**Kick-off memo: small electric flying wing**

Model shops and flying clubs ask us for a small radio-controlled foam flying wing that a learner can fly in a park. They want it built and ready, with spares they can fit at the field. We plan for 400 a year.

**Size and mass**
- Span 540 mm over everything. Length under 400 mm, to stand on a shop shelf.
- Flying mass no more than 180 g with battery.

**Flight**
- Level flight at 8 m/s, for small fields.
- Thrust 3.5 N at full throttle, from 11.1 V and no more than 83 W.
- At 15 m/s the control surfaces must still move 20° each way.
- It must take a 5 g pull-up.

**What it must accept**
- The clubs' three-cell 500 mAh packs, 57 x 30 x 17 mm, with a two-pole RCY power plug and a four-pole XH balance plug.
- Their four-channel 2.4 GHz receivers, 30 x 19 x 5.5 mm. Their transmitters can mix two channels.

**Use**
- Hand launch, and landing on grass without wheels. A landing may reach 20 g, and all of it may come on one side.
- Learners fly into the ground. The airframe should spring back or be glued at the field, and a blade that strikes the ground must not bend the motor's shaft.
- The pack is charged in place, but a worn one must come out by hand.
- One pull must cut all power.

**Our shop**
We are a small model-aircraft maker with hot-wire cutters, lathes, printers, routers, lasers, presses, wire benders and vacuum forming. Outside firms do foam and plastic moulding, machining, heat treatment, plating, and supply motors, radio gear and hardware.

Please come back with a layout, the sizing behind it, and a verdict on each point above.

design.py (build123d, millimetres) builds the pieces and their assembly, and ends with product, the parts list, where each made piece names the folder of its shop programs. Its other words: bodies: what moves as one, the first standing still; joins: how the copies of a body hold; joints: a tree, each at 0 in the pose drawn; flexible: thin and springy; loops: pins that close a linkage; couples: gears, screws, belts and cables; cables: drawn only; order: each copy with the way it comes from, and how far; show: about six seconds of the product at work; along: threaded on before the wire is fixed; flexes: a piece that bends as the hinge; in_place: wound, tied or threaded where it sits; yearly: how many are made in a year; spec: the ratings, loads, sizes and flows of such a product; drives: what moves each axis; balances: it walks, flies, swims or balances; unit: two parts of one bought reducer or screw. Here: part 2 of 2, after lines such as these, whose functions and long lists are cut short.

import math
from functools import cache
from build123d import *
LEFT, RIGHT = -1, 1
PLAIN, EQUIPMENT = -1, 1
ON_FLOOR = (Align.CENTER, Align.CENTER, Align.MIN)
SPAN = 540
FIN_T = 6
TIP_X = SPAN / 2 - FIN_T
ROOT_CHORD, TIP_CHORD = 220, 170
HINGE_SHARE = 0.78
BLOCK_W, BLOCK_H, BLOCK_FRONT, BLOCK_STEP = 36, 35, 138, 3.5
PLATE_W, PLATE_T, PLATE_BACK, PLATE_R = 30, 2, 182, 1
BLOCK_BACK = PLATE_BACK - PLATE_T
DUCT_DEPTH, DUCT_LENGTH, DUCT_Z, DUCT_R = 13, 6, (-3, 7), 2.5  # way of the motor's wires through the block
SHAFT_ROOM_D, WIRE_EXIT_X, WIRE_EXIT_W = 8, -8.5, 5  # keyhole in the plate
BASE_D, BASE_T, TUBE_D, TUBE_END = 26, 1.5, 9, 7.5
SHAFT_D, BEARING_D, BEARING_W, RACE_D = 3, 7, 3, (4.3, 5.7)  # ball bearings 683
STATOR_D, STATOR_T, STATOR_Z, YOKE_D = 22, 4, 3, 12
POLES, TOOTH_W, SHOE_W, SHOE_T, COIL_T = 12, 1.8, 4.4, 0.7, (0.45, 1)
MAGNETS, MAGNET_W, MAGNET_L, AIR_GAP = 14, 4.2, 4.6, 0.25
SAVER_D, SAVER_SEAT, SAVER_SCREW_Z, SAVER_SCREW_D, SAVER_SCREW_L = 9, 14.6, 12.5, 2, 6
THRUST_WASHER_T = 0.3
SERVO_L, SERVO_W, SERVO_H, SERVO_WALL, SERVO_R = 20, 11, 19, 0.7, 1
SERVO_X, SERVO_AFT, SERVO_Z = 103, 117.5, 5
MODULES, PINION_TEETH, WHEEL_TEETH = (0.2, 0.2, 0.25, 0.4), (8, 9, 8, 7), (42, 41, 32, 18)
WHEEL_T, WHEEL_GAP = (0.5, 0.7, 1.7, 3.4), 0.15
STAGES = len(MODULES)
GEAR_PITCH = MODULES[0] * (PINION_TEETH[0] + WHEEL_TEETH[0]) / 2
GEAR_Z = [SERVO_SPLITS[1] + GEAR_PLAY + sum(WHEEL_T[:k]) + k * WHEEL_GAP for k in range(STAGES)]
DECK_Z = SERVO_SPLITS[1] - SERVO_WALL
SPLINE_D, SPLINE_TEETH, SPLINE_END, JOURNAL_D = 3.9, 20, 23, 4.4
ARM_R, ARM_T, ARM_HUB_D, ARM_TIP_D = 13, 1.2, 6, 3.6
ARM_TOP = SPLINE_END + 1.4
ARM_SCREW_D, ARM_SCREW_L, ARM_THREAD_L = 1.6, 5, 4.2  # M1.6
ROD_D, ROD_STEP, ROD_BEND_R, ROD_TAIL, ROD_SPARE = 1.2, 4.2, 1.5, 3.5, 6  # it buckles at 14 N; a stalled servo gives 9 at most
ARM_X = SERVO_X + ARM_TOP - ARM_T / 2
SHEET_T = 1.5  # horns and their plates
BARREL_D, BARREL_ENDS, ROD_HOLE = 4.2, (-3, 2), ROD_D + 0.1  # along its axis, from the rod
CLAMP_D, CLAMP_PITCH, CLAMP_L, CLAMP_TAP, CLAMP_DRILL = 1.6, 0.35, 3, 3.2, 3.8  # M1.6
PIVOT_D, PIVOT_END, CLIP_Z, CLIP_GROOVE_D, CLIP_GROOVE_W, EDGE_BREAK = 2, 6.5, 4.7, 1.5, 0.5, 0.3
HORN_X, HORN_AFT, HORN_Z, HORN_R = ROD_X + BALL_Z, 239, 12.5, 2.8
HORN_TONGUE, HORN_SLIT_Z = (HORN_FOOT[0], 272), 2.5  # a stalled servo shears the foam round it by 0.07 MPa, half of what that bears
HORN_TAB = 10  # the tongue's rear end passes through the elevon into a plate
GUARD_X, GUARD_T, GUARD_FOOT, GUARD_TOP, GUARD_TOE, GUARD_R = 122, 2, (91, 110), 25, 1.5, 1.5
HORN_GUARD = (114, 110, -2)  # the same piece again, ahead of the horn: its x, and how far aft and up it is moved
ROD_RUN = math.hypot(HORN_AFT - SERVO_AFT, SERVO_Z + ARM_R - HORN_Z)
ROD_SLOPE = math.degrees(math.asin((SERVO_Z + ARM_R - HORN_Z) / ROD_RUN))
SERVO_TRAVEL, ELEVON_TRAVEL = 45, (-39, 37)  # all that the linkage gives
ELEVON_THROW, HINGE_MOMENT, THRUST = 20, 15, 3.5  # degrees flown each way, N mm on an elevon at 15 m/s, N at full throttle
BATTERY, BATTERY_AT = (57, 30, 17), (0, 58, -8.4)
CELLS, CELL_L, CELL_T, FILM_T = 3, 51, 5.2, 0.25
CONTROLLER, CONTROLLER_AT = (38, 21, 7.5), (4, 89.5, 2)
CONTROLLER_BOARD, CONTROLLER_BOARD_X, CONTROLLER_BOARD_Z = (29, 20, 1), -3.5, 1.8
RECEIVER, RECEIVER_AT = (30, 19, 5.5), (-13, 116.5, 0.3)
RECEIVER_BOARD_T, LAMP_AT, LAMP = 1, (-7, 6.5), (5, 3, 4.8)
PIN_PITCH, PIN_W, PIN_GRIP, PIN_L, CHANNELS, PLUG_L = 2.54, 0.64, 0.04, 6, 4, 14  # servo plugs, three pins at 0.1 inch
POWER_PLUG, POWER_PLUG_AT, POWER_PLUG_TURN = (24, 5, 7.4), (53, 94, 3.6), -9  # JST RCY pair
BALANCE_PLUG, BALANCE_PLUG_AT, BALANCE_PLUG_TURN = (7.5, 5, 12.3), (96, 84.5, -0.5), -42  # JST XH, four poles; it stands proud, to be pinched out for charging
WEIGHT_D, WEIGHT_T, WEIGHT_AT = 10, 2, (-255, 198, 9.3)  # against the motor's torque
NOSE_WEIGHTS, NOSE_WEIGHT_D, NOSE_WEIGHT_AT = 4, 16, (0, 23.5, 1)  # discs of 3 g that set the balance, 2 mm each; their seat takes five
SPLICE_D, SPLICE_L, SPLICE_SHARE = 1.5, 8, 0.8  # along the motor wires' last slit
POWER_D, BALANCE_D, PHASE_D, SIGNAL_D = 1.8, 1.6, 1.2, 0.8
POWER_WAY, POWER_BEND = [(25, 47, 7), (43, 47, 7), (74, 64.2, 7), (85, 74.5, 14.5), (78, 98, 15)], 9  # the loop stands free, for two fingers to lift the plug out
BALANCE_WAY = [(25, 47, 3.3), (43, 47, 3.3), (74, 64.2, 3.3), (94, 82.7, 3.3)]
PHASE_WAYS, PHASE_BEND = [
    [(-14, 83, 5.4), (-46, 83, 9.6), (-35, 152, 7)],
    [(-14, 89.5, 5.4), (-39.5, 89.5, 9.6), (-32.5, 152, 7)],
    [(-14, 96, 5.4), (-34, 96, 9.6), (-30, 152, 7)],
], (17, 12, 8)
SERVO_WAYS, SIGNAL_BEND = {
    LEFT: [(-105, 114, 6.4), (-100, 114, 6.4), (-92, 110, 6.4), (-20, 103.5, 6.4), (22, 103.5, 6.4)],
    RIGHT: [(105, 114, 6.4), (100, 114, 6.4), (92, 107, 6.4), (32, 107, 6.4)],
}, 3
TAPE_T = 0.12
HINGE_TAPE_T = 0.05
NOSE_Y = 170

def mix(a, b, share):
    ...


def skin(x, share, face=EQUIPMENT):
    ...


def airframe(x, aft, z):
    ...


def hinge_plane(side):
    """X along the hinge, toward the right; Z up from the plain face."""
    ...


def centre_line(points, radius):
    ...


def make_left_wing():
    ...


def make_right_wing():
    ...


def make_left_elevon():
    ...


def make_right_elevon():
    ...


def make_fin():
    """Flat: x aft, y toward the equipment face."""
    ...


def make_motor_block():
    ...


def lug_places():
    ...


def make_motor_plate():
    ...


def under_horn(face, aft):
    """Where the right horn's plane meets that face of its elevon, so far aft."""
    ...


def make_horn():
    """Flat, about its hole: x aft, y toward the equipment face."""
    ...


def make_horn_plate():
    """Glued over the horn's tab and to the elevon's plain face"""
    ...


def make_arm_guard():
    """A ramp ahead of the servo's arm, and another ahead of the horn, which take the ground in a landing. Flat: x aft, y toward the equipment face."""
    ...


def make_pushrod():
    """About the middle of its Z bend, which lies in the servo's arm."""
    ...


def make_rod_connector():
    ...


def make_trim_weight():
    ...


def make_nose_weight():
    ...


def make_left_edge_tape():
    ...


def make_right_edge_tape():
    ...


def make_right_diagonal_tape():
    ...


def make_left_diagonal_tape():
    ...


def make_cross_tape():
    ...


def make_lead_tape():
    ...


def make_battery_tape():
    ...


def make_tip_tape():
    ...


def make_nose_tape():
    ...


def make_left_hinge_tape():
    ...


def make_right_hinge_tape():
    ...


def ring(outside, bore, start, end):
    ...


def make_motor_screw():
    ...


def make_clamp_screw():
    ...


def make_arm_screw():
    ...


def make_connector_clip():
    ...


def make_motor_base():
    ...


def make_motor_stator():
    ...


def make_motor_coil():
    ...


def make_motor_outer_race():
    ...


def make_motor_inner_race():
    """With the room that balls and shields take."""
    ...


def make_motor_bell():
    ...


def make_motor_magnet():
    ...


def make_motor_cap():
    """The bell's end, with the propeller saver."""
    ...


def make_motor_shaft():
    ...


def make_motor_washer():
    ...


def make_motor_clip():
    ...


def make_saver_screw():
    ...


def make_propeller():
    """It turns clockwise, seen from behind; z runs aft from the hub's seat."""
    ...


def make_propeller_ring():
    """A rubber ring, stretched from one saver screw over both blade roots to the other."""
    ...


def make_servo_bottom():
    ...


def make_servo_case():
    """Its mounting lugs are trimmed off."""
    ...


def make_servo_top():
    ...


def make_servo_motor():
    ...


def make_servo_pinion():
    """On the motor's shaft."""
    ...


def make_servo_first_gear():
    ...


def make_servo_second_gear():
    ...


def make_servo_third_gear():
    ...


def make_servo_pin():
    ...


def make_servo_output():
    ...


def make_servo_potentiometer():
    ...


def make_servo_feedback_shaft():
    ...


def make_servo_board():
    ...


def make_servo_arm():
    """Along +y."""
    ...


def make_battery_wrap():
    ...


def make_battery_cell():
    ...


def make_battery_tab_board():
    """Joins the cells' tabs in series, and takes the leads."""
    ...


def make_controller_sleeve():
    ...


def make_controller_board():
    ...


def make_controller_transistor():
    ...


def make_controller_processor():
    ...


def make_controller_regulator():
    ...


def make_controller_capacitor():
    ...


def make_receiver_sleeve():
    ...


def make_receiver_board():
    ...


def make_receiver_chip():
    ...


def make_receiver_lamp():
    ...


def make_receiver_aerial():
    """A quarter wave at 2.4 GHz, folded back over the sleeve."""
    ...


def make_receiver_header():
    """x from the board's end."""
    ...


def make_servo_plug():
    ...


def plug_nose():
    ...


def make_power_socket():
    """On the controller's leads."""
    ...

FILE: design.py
def make_power_plug():
    """On the battery's leads."""
    with BuildPart() as plug:
        with Locations((POWER_PLUG[0] / 4, 0, 0.5)):
            Box(POWER_PLUG[0] / 4, POWER_PLUG[1] - 1, POWER_PLUG[2] - 1, align=(Align.MIN, Align.CENTER, Align.MIN))
        add(plug_nose())
    return plug.part


def make_balance_plug():
    with BuildPart() as plug:
        Box(*BALANCE_PLUG, align=ON_FLOOR)
        with BuildSketch(Plane.YZ.offset(BALANCE_PLUG[0] / 2)):
            with Locations((0, BALANCE_PLUG[2] / 2)), GridLocations(0, 2.5, 1, 4):
                Rectangle(1, 1)
        extrude(amount=-4, mode=Mode.SUBTRACT)
    return plug.part


def make_phase_splice():
    """Shrink tube over a soldered joint."""
    return ring(SPLICE_D, PHASE_D, -SPLICE_L / 2, SPLICE_L / 2)


# Where things lie

def resting():
    """On its back it rests on the root's plain face and on the fins."""
    belly = [(-p.Y, p.Z - TAPE_T) for p in (skin(0, k / 200, PLAIN) for k in range(60))]
    fin = [(p.X, p.Y) for edge in make_fin().edges() for p in edge.positions([k / 20 for k in range(21)]) if p.X > ROOT_CHORD]
    pitch = max(min(math.atan2(z - fin_z, fin_aft - aft) for aft, z in belly) for fin_aft, fin_z in fin)
    return Pos(0, NOSE_Y, max(-z * math.cos(pitch) - aft * math.sin(pitch) for aft, z in belly)) * Rot(X=-math.degrees(pitch))


POSE = resting()
MOTOR = POSE * Plane(airframe(0, PLATE_BACK, 0), (1, 0, 0), (0, -1, 0)).location
SERVO = {side: POSE * Plane(airframe(side * SERVO_X, SERVO_AFT, SERVO_Z), (0, -1, 0), (side, 0, 0)).location for side in (LEFT, RIGHT)}
ROD = {side: POSE * Pos(airframe(side * ARM_X, SERVO_AFT, SERVO_Z + ARM_R)) * Rot(X=ROD_SLOPE) * Rot(Y=90 - 90 * side) for side in (LEFT, RIGHT)}
CONNECTOR = {side: ROD[side] * Pos(-ROD_STEP / 2, -ROD_RUN, 0) * Rot(Y=90) for side in (LEFT, RIGHT)}
BATTERY_PLACE, CONTROLLER_PLACE, RECEIVER_PLACE = (POSE * Pos(airframe(*at)) for at in (BATTERY_AT, CONTROLLER_AT, RECEIVER_AT))
CONTROLLER_TOP = CONTROLLER_PLACE * Pos(CONTROLLER_BOARD_X, 0, CONTROLLER_BOARD_Z + CONTROLLER_BOARD[2])
RECEIVER_TOP = RECEIVER_PLACE * Pos(Z=FILM_T + RECEIVER_BOARD_T)
HEADER = RECEIVER_PLACE * Pos(RECEIVER[0] / 2, 0, 1.5 * PIN_PITCH)
POWER_PLACE = POSE * Pos(airframe(*POWER_PLUG_AT)) * Rot(Z=POWER_PLUG_TURN)
SPLICES = [Plane(mix(airframe(*way[1]), airframe(*way[2]), SPLICE_SHARE), z_dir=airframe(*way[2]) - airframe(*way[1])) for way in PHASE_WAYS]
GEARS = [Pos(GEAR_PITCH * (k % 2 == 0), 0, GEAR_Z[k]) for k in range(STAGES - 1)]


def upright(x, thickness, aft=0, z=0):
    """For a flat piece that stands fore and aft, centred on x."""
    return POSE * Plane(airframe(x + thickness / 2, aft, z), (0, -1, 0), (-1, 0, 0)).location


def horn_plate_place(side):
    middle = under_horn(Plane.XY.offset(-SHEET_T), HORN_TONGUE[1] - HORN_TAB / 2)
    normal = hinge_plane(side).z_dir
    return POSE * Plane((side * middle.X, middle.Y, middle.Z), Vector(0, 1, 0).cross(normal), normal).location


if __name__ == "__main__":
    horn_plate, nose_weight = make_horn_plate(), make_nose_weight()
    fin, horn, guard, pushrod, connector = make_fin(), make_horn(), make_arm_guard(), make_pushrod(), make_rod_connector()
    motor_screw, clamp_screw, arm_screw, clip, saver_screw = make_motor_screw(), make_clamp_screw(), make_arm_screw(), make_connector_clip(), make_saver_screw()
    coil, magnet, outer_race, inner_race = make_motor_coil(), make_motor_magnet(), make_motor_outer_race(), make_motor_inner_race()
    cell, transistor, radio_chip, plug, splice = make_battery_cell(), make_controller_transistor(), make_receiver_chip(), make_servo_plug(), make_phase_splice()
    in_servos = lambda piece, *places: [SERVO[side] * place * piece for side in SERVO for place in places or [Pos()]]
    assembly = Compound(children=[
        POSE * make_left_wing(),  # Left wing-1
        POSE * make_right_wing(),  # Right wing-1
        POSE * hinge_plane(LEFT).location * make_left_elevon(),  # Left elevon-1
        POSE * hinge_plane(RIGHT).location * make_right_elevon(),  # Right elevon-1
        *[upright(side * (TIP_X + FIN_T / 2), FIN_T) * fin for side in SERVO],  # Fin
        POSE * make_motor_block(),  # Motor block-1
        MOTOR * Pos(Z=-PLATE_T) * make_motor_plate(),  # Motor plate-1
        *[upright(side * HORN_X, SHEET_T, HORN_AFT, HORN_Z) * horn for side in SERVO],  # Horn
        *[horn_plate_place(side) * horn_plate for side in SERVO],  # Horn plate
        *[upright(side * x, GUARD_T, *move) * guard for x, *move in ((GUARD_X,), HORN_GUARD) for side in SERVO],  # Arm guard
        *[place * pushrod for place in ROD.values()],  # Pushrod
        *[place * connector for place in CONNECTOR.values()],  # Rod connector
        *[place * Pos(Z=-ROD_D / 2 - CLAMP_L) * Rot(X=180) * clamp_screw for place in CONNECTOR.values()],  # Clamp screw
        *[place * Pos(Z=CLIP_Z + 0.05) * clip for place in CONNECTOR.values()],  # Connector clip
        POSE * Pos(airframe(*WEIGHT_AT)) * make_trim_weight(),  # Trim weight-1
        *[POSE * Pos(airframe(*NOSE_WEIGHT_AT)) * Pos(Z=-(k + 1) * WEIGHT_T) * nose_weight for k in range(NOSE_WEIGHTS)],  # Nose weight
        POSE * make_left_edge_tape(),  # Left edge tape-1
        POSE * make_right_edge_tape(),  # Right edge tape-1
        POSE * make_left_diagonal_tape(),  # Left diagonal tape-1
        POSE * make_right_diagonal_tape(),  # Right diagonal tape-1
        POSE * make_cross_tape(),  # Cross tape-1
        POSE * make_lead_tape(),  # Lead tape-1
        POSE * make_battery_tape(),  # Battery tape-1
        POSE * make_tip_tape(),  # Tip tape-1
        POSE * make_nose_tape(),  # Nose tape-1
        POSE * hinge_plane(LEFT).location * make_left_hinge_tape(),  # Left hinge tape-1
        POSE * hinge_plane(RIGHT).location * make_right_hinge_tape(),  # Right hinge tape-1
        MOTOR * make_motor_base(),  # Motor base-1
        MOTOR * make_motor_stator(),  # Motor stator-1
        *[MOTOR * Rot(Z=360 * k / POLES) * coil for k in range(POLES)],  # Motor coil
        *[MOTOR * Pos(Z=z) * outer_race for z in (0, TUBE_END - BEARING_W)],  # Motor outer race
        *[MOTOR * Pos(Z=z) * inner_race for z in (0, TUBE_END - BEARING_W)],  # Motor inner race
        MOTOR * make_motor_shaft(),  # Motor shaft-1
        MOTOR * make_motor_washer(),  # Motor washer-1
        MOTOR * Pos(Z=-THRUST_WASHER_T) * Rot(X=180) * make_motor_clip(),  # Motor clip-1
        MOTOR * make_motor_bell(),  # Motor bell-1
        *[MOTOR * Rot(Z=360 * k / MAGNETS) * magnet for k in range(MAGNETS)],  # Motor magnet
        MOTOR * make_motor_cap(),  # Motor cap-1
        *[MOTOR * Pos(Z=SAVER_SCREW_Z) * Rot(X=turn) * Pos(Z=SHAFT_D / 2 + SAVER_SCREW_L) * saver_screw for turn in (-90, 90)],  # Saver screw
        *[MOTOR * Pos(x, y, BASE_T) * motor_screw for x, y in lug_places()],  # Motor screw
        MOTOR * Pos(Z=SAVER_SEAT) * make_propeller(),  # Propeller-1
        MOTOR * make_propeller_ring(),  # Propeller ring-1
        *in_servos(make_servo_case()),  # Servo case
        *in_servos(make_servo_bottom()),  # Servo bottom
        *in_servos(make_servo_top()),  # Servo top
        *in_servos(make_servo_board()),  # Servo board
        *in_servos(make_servo_motor(), Pos(X=2 * GEAR_PITCH)),  # Servo motor
        *in_servos(make_servo_pinion(), Pos(X=2 * GEAR_PITCH)),  # Servo pinion
        *in_servos(make_servo_pin(), Pos(X=GEAR_PITCH)),  # Servo pin
        *in_servos(make_servo_first_gear(), GEARS[0]),  # Servo first gear
        *in_servos(make_servo_second_gear(), GEARS[1]),  # Servo second gear
        *in_servos(make_servo_third_gear(), GEARS[2]),  # Servo third gear
        *in_servos(make_servo_output()),  # Servo output
        *in_servos(make_servo_potentiometer()),  # Servo potentiometer
        *in_servos(make_servo_feedback_shaft()),  # Servo feedback shaft
        *[SERVO[side] * Rot(Z=90 + 90 * side) * make_servo_arm() for side in SERVO],  # Servo arm
        *in_servos(arm_screw, Pos(Z=ARM_TOP)),  # Arm screw
        BATTERY_PLACE * make_battery_wrap(),  # Battery wrap-1
        *[BATTERY_PLACE * Pos((CELL_L - BATTERY[0]) / 2 + FILM_T, 0, mix(FILM_T, BATTERY[2] - FILM_T - CELL_T, k / (CELLS - 1))) * cell for k in range(CELLS)],  # Battery cell
        BATTERY_PLACE * Pos((POWER_WAY[0][0] + CELL_L - BATTERY[0] / 2 + FILM_T) / 2, 0, FILM_T) * make_battery_tab_board(),  # Battery tab board-1
        CONTROLLER_PLACE * make_controller_sleeve(),  # Controller sleeve-1
        CONTROLLER_TOP * Pos(Z=-CONTROLLER_BOARD[2]) * make_controller_board(),  # Controller board-1
        *[CONTROLLER_PLACE * Pos(CONTROLLER_BOARD_X + x, y, FILM_T) * transistor for x in (-8, 0) for y in (-6, 0, 6)],  # Controller transistor
        CONTROLLER_TOP * Pos(-4, 0) * make_controller_processor(),  # Controller processor-1
        CONTROLLER_TOP * Pos(6, -3) * make_controller_regulator(),  # Controller regulator-1
        CONTROLLER_PLACE * Pos(CONTROLLER_BOARD_X + (CONTROLLER_BOARD[0] + CONTROLLER[2]) / 2 - FILM_T - 0.07, -1.5, CONTROLLER[2] / 2) * make_controller_capacitor(),  # Controller capacitor-1
        RECEIVER_PLACE * make_receiver_sleeve(),  # Receiver sleeve-1
        RECEIVER_PLACE * Pos(Z=FILM_T) * make_receiver_board(),  # Receiver board-1
        *[RECEIVER_TOP * Pos(x, -1) * radio_chip for x in (-6, 5)],  # Receiver chip
        RECEIVER_TOP * Pos(LAMP_AT) * make_receiver_lamp(),  # Receiver lamp-1
        RECEIVER_PLACE * make_receiver_aerial(),  # Receiver aerial-1
        HEADER * make_receiver_header(),  # Receiver header-1
        *[HEADER * Pos(PIN_PITCH, (1.5 - k) * PIN_PITCH) * plug for k in range(3)],  # Servo plug
        POWER_PLACE * make_power_socket(),  # Power socket-1
        POWER_PLACE * make_power_plug(),  # Power plug-1
        POSE * Pos(airframe(*BALANCE_PLUG_AT)) * Rot(Z=BALANCE_PLUG_TURN) * make_balance_plug(),  # Balance plug-1
        *[POSE * place.location * splice for place in SPLICES],  # Phase splice
    ])


def at(place, *point):
    return list((place * Pos(*point)).position) if point else list(place.position)


def toward(place, *way):
    return list((place * Pos(*way)).position - place.position)


def copies(piece, first=1, count=1):
    return [f"{piece}-{k}" for k in range(first, first + count)]


def unit(name, parts):
    """The parts of one bought unit: piece: (finish, material, grams)."""
    return {piece: {"bought": name, "finish": finish, "material": material, "grams": grams} for piece, (finish, material, grams) in parts.items()}


def wire(d, colour, points, radius):
    """A wire through (x, aft, z) corners of the airframe, rounded to that radius."""
    way = centre_line([airframe(*p) for p in points], radius)
    runs = way.order_edges()
    stops = [(runs[0] @ 0, runs[0] % 0)] + [(run @ 1, run % 1) for run in runs]
    return {"d": d, "finish": f"{colour} rubber", "through": [["frame", at(POSE, p), toward(POSE, t)] for p, t in stops]}


def ribbon(points, turn_x, column):
    """Ground, 5 V and pulse, one above the other, to the plug in that column of the receiver's header."""
    aft, end_x = RECEIVER_AT[1] + (column - 1.5) * PIN_PITCH, RECEIVER_AT[0] + RECEIVER[0] / 2 + PIN_PITCH + PLUG_L
    cores = []
    for k, colour in zip((-1, 0, 1), ("#5a3a22", "red", "orange")):
        run = [(x, s, z + k * (SIGNAL_D + 0.1)) for x, s, z in points]
        pin = RECEIVER_AT[2] + (1.5 + k) * PIN_PITCH
        cores.append(wire(SIGNAL_D, colour, run[:-1] + [(turn_x, *run[-1][1:]), (turn_x, aft, pin), (end_x, aft, pin)], SIGNAL_BEND))
    return cores


def power_end(end, pole):
    """Where a lead meets the power plug, and a point ahead of it."""
    plug = POSE.inverse() * POWER_PLACE
    return [(p.X, -p.Y, p.Z) for p in ((plug * Pos(end * (POWER_PLUG[0] / 2 + k), 0, POWER_PLUG[2] / 2 + 1.3 * pole)).position for k in (0, 3))]


def phase_wires(k, colour):
    """The controller's blue wire and the motor's own, which meet in their splice."""
    _, bend, (x, aft, z) = PHASE_WAYS[k]
    joint, beyond = (tuple(mix(Vector(bend), Vector(x, aft, z), share)) for share in (SPLICE_SHARE, SPLICE_SHARE + 0.1))
    stack, duct = (k - 1) * (PHASE_D + 0.1), BLOCK_BACK - DUCT_LENGTH / 2 + 0.3
    onward = [joint, beyond, (x + 0.2, aft + 1, z + 2.6), (-24.5 + 2 * k, 176 - k, 7.4), (-BLOCK_W / 2, duct, 3.8 + stack),
              (WIRE_EXIT_X, duct, stack), (WIRE_EXIT_X, PLATE_BACK + STATOR_Z - COIL_T[1], stack)]
    return [wire(PHASE_D, "#2a62b0", [*PHASE_WAYS[k][:2], joint], PHASE_BEND[k]), wire(PHASE_D, colour, onward, 3 * PHASE_D)]


UP, AFT = toward(POSE, 0, 0, 1), toward(POSE, 0, -1, 0)
DOWN = toward(POSE, 0, 0, -1)
FOAM = {"material": "foam", "finish": "white foam"}
WHITE = {"material": "ABS", "finish": "white plastic"}
MOTOR_FIXED = ["Motor base-1", "Motor stator-1", *copies("Motor coil", 1, POLES), *copies("Motor outer race", 1, 2)]
MOTOR_ROTOR = ["Motor cap-1", "Motor bell-1", "Motor shaft-1", "Motor washer-1", "Motor clip-1", *copies("Motor magnet", 1, MAGNETS), *copies("Motor inner race", 1, 2), *copies("Saver screw", 1, 2)]
BATTERY_PARTS = ["Battery wrap-1", "Battery tab board-1", *copies("Battery cell", 1, CELLS)]
CONTROLLER_PARTS = [f"Controller {part}-1" for part in ("sleeve", "board", "processor", "regulator", "capacitor")] + copies("Controller transistor", 1, 6)
RECEIVER_PARTS = [f"Receiver {part}-1" for part in ("sleeve", "board", "lamp", "aerial", "header")] + copies("Receiver chip", 1, 2)
GEAR_NAMES = ("first gear", "second gear", "third gear")
SERVO_PARTS = ("case", "bottom", "top", "board", "motor", "pinion", "pin", *GEAR_NAMES, "output", "potentiometer", "feedback shaft")
EACH = [(1, "left", "Left", LEFT), (2, "right", "Right", RIGHT)]
TAPES = {
    "Left edge tape": 1.35, "Right edge tape": 1.35, "Left diagonal tape": 0.8, "Right diagonal tape": 0.95, "Cross tape": 0.7,
    "Lead tape": 0.2, "Battery tape": 0.5, "Tip tape": 0.15, "Nose tape": 0.2,
}
CONTROLLER_PAD = (CONTROLLER_AT[0] + CONTROLLER_BOARD_X + CONTROLLER_BOARD[0] / 2 - 2, CONTROLLER_AT[2] + CONTROLLER_BOARD_Z + CONTROLLER_BOARD[2])

product = {
    "name": "EPP flying wing, 540 mm",
    "yearly": 400,
    "balances": True,
    "pieces": {
        "Left wing": {"folder": "left_wing", **FOAM},
        "Right wing": {"folder": "right_wing", **FOAM},
        "Left elevon": {"folder": "left_elevon", **FOAM},
        "Right elevon": {"folder": "right_elevon", **FOAM},
        "Fin": {"folder": "fin", **FOAM},
        "Motor block": {"folder": "motor_block", **FOAM},
        "Motor plate": {"folder": "motor_plate", **WHITE},
        "Horn": {"folder": "horn", **WHITE},
        "Horn plate": {"folder": "horn_plate", **WHITE},
        "Arm guard": {"folder": "arm_guard", **WHITE},
        "Pushrod": {"folder": "pushrod", "material": "steel C45", "finish": "blackened steel"},
        "Rod connector": {"folder": "rod_connector", "material": "brass C360", "finish": "nickel",
                          "threads": [{"male": False, "d": CLAMP_D, "pitch": CLAMP_PITCH, "from": [0, 0, BARREL_ENDS[0]], "to": [0, 0, BARREL_ENDS[0] + CLAMP_TAP]}]},
        "Trim weight": {"folder": "trim_weight", "material": "stainless steel 304", "finish": "stainless steel"},
        "Nose weight": {"folder": "nose_weight", "material": "stainless steel 304", "finish": "stainless steel"},
        "Motor screw": {"bought": "TAPPING 2.2x6.5"},
        "Clamp screw": {"bought": "ISO7045 M1.6x3"},
        "Arm screw": {"bought": "ISO7045 M1.6x5"},
        "Connector clip": {"bought": "DIN6799 1.5"},
        **{name: {"bought": f"self-adhesive glass filament tape, cut to length ({name.lower()})", "finish": "clear #d9d3b4", "material": "PET", "grams": grams, "flexible": True}
           for name, grams in TAPES.items()},  # film with glass strands
        **{f"{title} hinge tape": {"bought": f"self-adhesive hinge tape {HINGE_TAPE_T} mm, two strips cut to length ({name} hinge tape)", "finish": "clear", "material": "PET", "grams": 0.4, "flexible": True}
           for _, name, title, _ in EACH},
        **unit("brushless outrunner motor 2204, 1400 rpm/V, 11.1 V 7.5 A, with propeller saver", {
            "Motor base": ("#b5440f anodised aluminium", "aluminium 6061-T6", 2.2), "Motor stator": ("dark grey steel", "electrical steel M270-35A", 4.6),
            "Motor coil": ("copper", "copper", 0.22), "Motor outer race": ("steel", "bearing steel 100Cr6", 0.2), "Motor inner race": ("steel", "bearing steel 100Cr6", 0.15),
            "Motor shaft": ("steel", "steel C45", 0.9), "Motor washer": ("brass", "brass C260", 0.02), "Motor clip": ("blackened steel", "spring steel", 0.08),
            "Motor bell": ("chrome", "mild steel S235", 2.7), "Motor magnet": ("nickel", "sintered steel", 0.21),
            "Motor cap": ("#b5440f anodised aluminium", "aluminium 6061-T6", 2.6), "Saver screw": ("zinc steel", "bolt steel 23MnB4", 0.25)}),
        "Propeller": {"bought": "propeller 6 x 4 inch, electric", "finish": "#7d8484 plastic", "material": "PA6-GF30", "grams": 5},
        "Propeller ring": {"bought": "propeller saver band, rubber, cord 2 mm", "finish": "black rubber", "material": "rubber", "grams": 0.3},  # 15 inside when free, and drawn a third longer
        **unit("micro servo 5 g, 5 V, 0.08 N m, with spur gearbox 246:1", {
            "Servo case": ("#1b86b2 plastic", "PC", 0.6), "Servo bottom": ("#1b86b2 plastic", "PC", 0.25), "Servo top": ("#1b86b2 plastic", "PC", 0.35),
            "Servo board": ("green plastic", "FR4", 0.6), "Servo motor": ("steel", "steel DC01", 1.3), "Servo pinion": ("brass", "brass C360", 0.06),
            "Servo pin": ("steel", "stainless steel 420", 0.02), **{f"Servo {gear}": ("white plastic", "acetal (POM)", 0.07) for gear in GEAR_NAMES}, "Servo output": ("white plastic", "acetal (POM)", 0.16),
            "Servo potentiometer": ("#a8662e plastic", "bakelite", 0.45), "Servo feedback shaft": ("steel", "stainless steel 304", 0.07)}),
        "Servo arm": {"bought": "servo arm 13 mm, for a 3.9 mm spline of 20 teeth", "finish": "white plastic", "material": "PA6", "grams": 0.2},
        **unit("lithium-polymer battery 3S 11.1 V 500 mAh 20C", {
            "Battery wrap": ("#e0ac12 plastic", "PVC", 2), "Battery cell": ("aluminium", "aluminium 3003-H14", 13), "Battery tab board": ("green plastic", "FR4", 2)}),
        **unit("brushless speed controller 10 A, 11.1 V, with 5 V 2 A regulator, low-voltage cut-off and timed current limit", {
            "Controller sleeve": ("black plastic", "PVC", 0.8), "Controller board": ("green plastic", "FR4", 5.3), "Controller transistor": ("black plastic", "bakelite", 0.15),
            "Controller processor": ("black plastic", "bakelite", 0.2), "Controller regulator": ("black plastic", "bakelite", 0.4), "Controller capacitor": ("dark blue plastic", "aluminium 3003-H14", 0.9)}),
        **unit("radio receiver 2.4 GHz, 4 channels, 5 V", {
            "Receiver sleeve": ("#2b2d2a plastic", "PVC", 0.5), "Receiver board": ("green plastic", "FR4", 1.7), "Receiver chip": ("black plastic", "bakelite", 0.1),
            "Receiver lamp": ("#ff2a3a plastic", "PC", 0.08), "Receiver aerial": ("light grey plastic", "copper", 0.05), "Receiver header": ("black plastic", "PBT-GF30", 0.9)}),
        "Servo plug": {"bought": "servo plug, 3 pins at 2.54 mm", "finish": "black plastic", "material": "PBT-GF30", "grams": 0.6},
        **unit("power plug and socket JST RCY, 2 poles", {"Power socket": ("#b3121b plastic", "PA6", 0.7), "Power plug": ("#b3121b plastic", "PA6", 0.5)}),
        "Balance plug": {"bought": "balance plug JST XH, 4 poles", "finish": "white plastic", "material": "PA6", "grams": 0.5},
        "Phase splice": {"bought": "solder sleeve 1.5 x 8", "finish": "light grey plastic", "material": "PVC", "grams": 0.01},
    },
    "bodies": {
        "frame": ["Right wing-1", "Left wing-1"],
        "rotor": [*MOTOR_ROTOR, "Propeller-1", "Propeller ring-1"],
        **{f"{name} arm": [f"{piece}-{n}" for piece in ("Servo output", "Servo feedback shaft", "Servo arm", "Arm screw")] for n, name, _, _ in EACH},
        **{f"{name} rod": [f"{piece}-{n}" for piece in ("Pushrod", "Rod connector", "Clamp screw", "Connector clip")] for n, name, _, _ in EACH},
        **{f"{name} flap": [f"{title} elevon-1", f"Horn-{n}", f"Horn plate-{n}"] for n, name, title, _ in EACH},
        **{f"{name} {gear}": [f"Servo {gear}-{n}"] for n, name, _, _ in EACH for gear in ("pinion", *GEAR_NAMES)},
    },
    "joins": [
        ["Left wing-1", "Right wing-1", "glue"],
        ["Motor plate-1", "Motor block-1", "glue"],
        # The tapes hold by their own adhesive, and peel off the battery and the boards.
        *[[a, b, "glue"] for n, _, title, _ in EACH for a, b in (
            (f"Fin-{n}", f"{title} wing-1"), ("Motor block-1", f"{title} wing-1"), (f"Arm guard-{n}", f"{title} wing-1"), (f"Arm guard-{n + 2}", f"{title} wing-1"), (f"Servo case-{n}", f"{title} wing-1"),
            (f"Horn-{n}", f"{title} elevon-1"), (f"Horn plate-{n}", f"{title} elevon-1"), (f"Horn plate-{n}", f"Horn-{n}"),
            ("Nose tape-1", f"{title} wing-1"), (f"{title} edge tape-1", f"{title} wing-1"), (f"{title} diagonal tape-1", f"{title} wing-1"),
            (f"{title} hinge tape-1", f"{title} wing-1"), (f"{title} hinge tape-1", f"{title} elevon-1"), ("Cross tape-1", f"{title} wing-1"), ("Battery tape-1", f"{title} wing-1"))],
        ["Lead tape-1", "Right wing-1", "glue"],
        ["Tip tape-1", "Left wing-1", "glue"],
        # These units are wedged between foam walls, across both halves where they lie on the root, and come out by hand
        *[[part, "Right wing-1", "press"] for part in ("Battery wrap-1", "Controller sleeve-1", "Balance plug-1", *copies("Nose weight", 1, NOSE_WEIGHTS))],
        ["Receiver sleeve-1", "Left wing-1", "press"],
        ["Battery tab board-1", "Battery cell-2", "solder"],
        *[[part, "Receiver header-1", "press"] for part in copies("Servo plug", 1, 3)],
        *[["Propeller ring-1", part, "tie"] for part in ("Propeller-1", *copies("Saver screw", 1, 2))],  # hooked on, and held by its own stretch
    ],
    "joints": [
        {"name": "propeller", "type": "hinge", "on": "frame", "moves": "rotor", "at": at(MOTOR, 0, 0, STATOR_Z), "axis": toward(MOTOR, 0, 0, -1)},
        *[joint for n, name, title, side in EACH for joint in (
            {"name": f"{name} servo", "type": "hinge", "on": "frame", "moves": f"{name} arm", "at": at(SERVO[side], 0, 0, SERVO_H), "axis": [1, 0, 0], "range": [-SERVO_TRAVEL, SERVO_TRAVEL]},
            {"name": f"{name} elevon", "type": "hinge", "on": "frame", "moves": f"{name} flap", "at": at(POSE, skin(side * HORN_X, HINGE_SHARE, PLAIN)),
             "axis": toward(POSE, hinge_plane(side).x_dir), "range": list(ELEVON_TRAVEL), "flexes": f"{title} hinge tape-1"},
            {"name": f"{name} rod end", "type": "ball", "on": f"{name} arm", "moves": f"{name} rod", "at": at(ROD[side]), "axis": [1, 0, 0]},  # a Z bend that rocks in its hole
            {"name": f"{name} servo motor", "type": "hinge", "on": "frame", "moves": f"{name} pinion", "at": at(SERVO[side], 2 * GEAR_PITCH, 0, DECK_Z), "axis": [1, 0, 0]},
            *[{"name": f"{name} stage {k + 1}", "type": "hinge", "on": "frame", "moves": f"{name} {gear}", "at": at(SERVO[side] * GEARS[k], 0, 0, WHEEL_T[k]), "axis": [1, 0, 0]}
              for k, gear in enumerate(GEAR_NAMES)])],
    ],
    # The connector's ball in the horn's hole
    "loops": [{"between": [f"{name} rod", f"{name} flap"], "type": "ball", "at": at(POSE, airframe(side * HORN_X, HORN_AFT, HORN_Z)), "axis": [1, 0, 0]} for _, name, _, side in EACH],
    "couples": [
        {"follows": f"{name} {follower}", "drive": f"{name} {driver}", "ratio": -WHEEL_TEETH[stage] / PINION_TEETH[stage], "between": between, "unit": True}
        for n, name, _, _ in EACH for stage, follower, driver, between in (
            (3, "stage 3", "servo", [f"Servo third gear-{n}", f"Servo output-{n}"]),
            (2, "stage 2", "stage 3", [f"Servo second gear-{n}", f"Servo third gear-{n}"]),
            (1, "stage 1", "stage 2", [f"Servo first gear-{n}", f"Servo second gear-{n}"]),
            (0, "servo motor", "stage 1", [f"Servo pinion-{n}", f"Servo first gear-{n}"]))
    ],
    "drives": [
        # 1400 rpm/V gives 0.0068 N m an ampere: 0.05 N m at 7.5 A, and 15,500 rpm unloaded at 11.1 V; the propeller's draught cools it
        {"joint": "propeller", "by": ["Motor stator-1", "Motor bell-1"], "rated": 0.04, "peak": 0.05, "speed": 15500 * 6, "brake": False},
        *[{"joint": f"{name} servo", "by": [f"Servo case-{n}", f"Servo output-{n}"], "rated": 0.04, "peak": 0.08, "speed": 540, "brake": False} for n, name, _, _ in EACH],
    ],
    # Rails: 11.1 V from the battery through the red plug to the 10 A controller; 5 V, 2 A from the controller's regulator to the receiver's header.
    # The red plug is the one that such packs and controllers are sold with. It is rated 3 A steady: level flight draws under 2 A, full throttle 7.5 A, which the controller cuts back to 3 A after 5 s.
    # Motor: 7.5 A from the controller's six transistors by three phase wires; it has no brake, and its windings give the rotor's place.
    # Servos: 5 V, 0.5 A at stall and a pulse each, from channels 1 and 2, which the transmitter's delta mixer feeds; each reads its own potentiometer. Throttle: channel 3.
    # Stop: the controller cuts the motor on loss of signal or low voltage, and pulling the red plug cuts everything.
    # The pack has no fuse or protection board: the controller's cut-off guards it in flight, and the charger, by the balance plug, on the ground.
    "cables": [
        wire(POWER_D, "#c01820", [*POWER_WAY, power_end(1, 1)[0]], POWER_BEND),
        wire(POWER_D, "black", [*[(x, aft, z - POWER_D - 0.1) for x, aft, z in POWER_WAY], power_end(1, -1)[0]], POWER_BEND),
        wire(BALANCE_D, "white", BALANCE_WAY, POWER_BEND),  # four thin cores
        *[wire(POWER_D, colour, [*power_end(-1, pole), (26, aft, 6), (CONTROLLER_PAD[0], aft, CONTROLLER_PAD[1] + POWER_D / 2)], 3 * POWER_D)
          for colour, pole, aft in (("#c01820", 1, 81.8), ("black", -1, 84.6))],
        *[core for k, colour in enumerate(("red", "yellow", "black")) for core in phase_wires(k, colour)],
        *ribbon(SERVO_WAYS[LEFT], 25, 0),
        *ribbon(SERVO_WAYS[RIGHT], 28, 1),
        *ribbon([(CONTROLLER_PAD[0], 97.5, 6.1), (24, 97.5, 6.1), (31, 97.5, 2.6), (31, 109, 2.6)], 31, 2),  # under the right servo's lead
    ],
    "order": [
        {"put": ["Right wing-1"]},
        {"put": ["Left wing-1"], "from": [-1, 0, 0], "travel": 20},
        {"put": ["Motor block-1"], "from": AFT, "travel": 50},
        {"put": ["Motor plate-1"], "from": AFT, "travel": 20},
        {"put": MOTOR_FIXED + MOTOR_ROTOR, "from": AFT, "travel": 20},
        {"put": copies("Motor screw", 1, 4), "from": AFT, "travel": 20},
        {"put": ["Left elevon-1", "Right elevon-1"], "from": AFT, "travel": 20},
        {"put": ["Left hinge tape-1", "Right hinge tape-1"], "from": DOWN, "travel": 10},
        {"put": BATTERY_PARTS, "from": UP, "travel": 30},
        {"put": CONTROLLER_PARTS, "from": UP, "travel": 20},
        # The servos are plugged in now, to be centred before their arms go on.
        {"group": "radio", "steps": [{"put": RECEIVER_PARTS}, *[{"put": [plug], "from": [1, 0, 0], "travel": 10} for plug in copies("Servo plug", 1, 3)]]},
        {"put": ["@radio"], "from": UP, "travel": 20},
        {"put": ["Power socket-1", "Power plug-1"], "from": UP, "travel": 20},
        {"put": ["Balance plug-1", "Trim weight-1", *copies("Phase splice", 1, 3)], "from": UP, "travel": 20},
        *[{"put": [f"{title} edge tape-1"], "from": toward(POSE, 0, 1, 0), "travel": 20} for _, _, title, _ in EACH],
        *[{"put": [f"{name} diagonal tape-1"], "from": UP, "travel": 20} for name in ("Right", "Left")],

        *[step for n, name, _, side in EACH for step in (
            {"group": f"{name} linkage", "steps": [
                {"put": [f"Pushrod-{n}"]},
                {"put": [f"Servo arm-{n}"], "along": f"Pushrod-{n}"},  # worked over the Z bend
                {"put": [f"Servo {part}-{n}" for part in SERVO_PARTS], "from": [-side, 0, 0], "travel": 10},
                {"put": [f"Arm screw-{n}"], "from": [side, 0, 0], "travel": 10},
                {"put": [f"Rod connector-{n}"], "from": toward(ROD[side], 0, -1, 0), "travel": 15},
                {"put": [f"Clamp screw-{n}"], "from": [-side, 0, 0], "travel": 10},  # tightened with thread locker once the elevon is trimmed
                {"put": [f"Horn-{n}"], "from": [side, 0, 0], "travel": 10},
                {"put": [f"Connector clip-{n}"], "from": toward(CONNECTOR[side], -1, 0, 0), "travel": 6}]},
            {"put": [f"@{name} linkage"], "from": UP, "travel": 30})],
        {"put": copies("Horn plate", 1, 2), "from": DOWN, "travel": 10},
        {"put": copies("Arm guard", 1, 4), "from": UP, "travel": 20},
        *[{"put": [f"Fin-{n}"], "from": [side, 0, 0], "travel": 20} for n, _, _, side in EACH],
        *[{"put": [f"{name} tape-1"], "from": UP, "travel": 20} for name in ("Lead", "Cross", "Battery", "Tip")],
        {"put": ["Propeller-1"], "from": AFT, "travel": 20},
        {"put": ["Propeller ring-1"], "in_place": "tied"},  # a closed ring, stretched over the screws
        # Last, the balance is set with as many discs as it takes.
        *[{"put": [disc], "from": DOWN, "travel": 20} for disc in copies("Nose weight", 1, NOSE_WEIGHTS)],
        {"put": ["Nose tape-1"], "from": DOWN, "travel": 10},
    ],
    "show": [
        {"light": True, "seconds": 0.3},
        {"move": {"left servo": 40, "right servo": 40, "propeller": 360}, "seconds": 1},
        {"move": {"left servo": -40, "right servo": -40, "propeller": 1080}, "seconds": 1.3, "steady": True},
        {"move": {"left servo": 35, "right servo": -35, "propeller": 2160}, "seconds": 1.2, "steady": True},
        {"move": {"left servo": -35, "right servo": 35, "propeller": 3240}, "seconds": 1.2, "steady": True},
        {"move": {"left servo": 0, "right servo": 0, "propeller": 3960}, "seconds": 1},
    ],
    # In EPP, with four nose weights, it balances 118 to 119 aft: at least 10 ahead of the neutral point, 5 % of the mean chord. With neutral elevons it flies level at 7 m/s.
    "spec": {
        "size": [SPAN, None, None], "grams": 148, "volts": 11.1, "watts": 83,
        "loads": [{"on": "Propeller-1", "newtons": THRUST, "way": toward(POSE, 0, 1, 0), "at": at(MOTOR, 0, 0, SAVER_SEAT)}],
        "work": [{"drive": f"{name} servo", "by": "motor", "out": f"{name} elevon", "travel": 2 * ELEVON_THROW, "newtons": HINGE_MOMENT, "rated": 80} for _, name, _, _ in EACH],
    },
}
product["pieces"]["Servo output"]["threads"] = [{"male": False, "d": ARM_SCREW_D, "pitch": 0.35, "from": [0, 0, SPLINE_END], "to": [0, 0, SPLINE_END - ARM_THREAD_L]}]
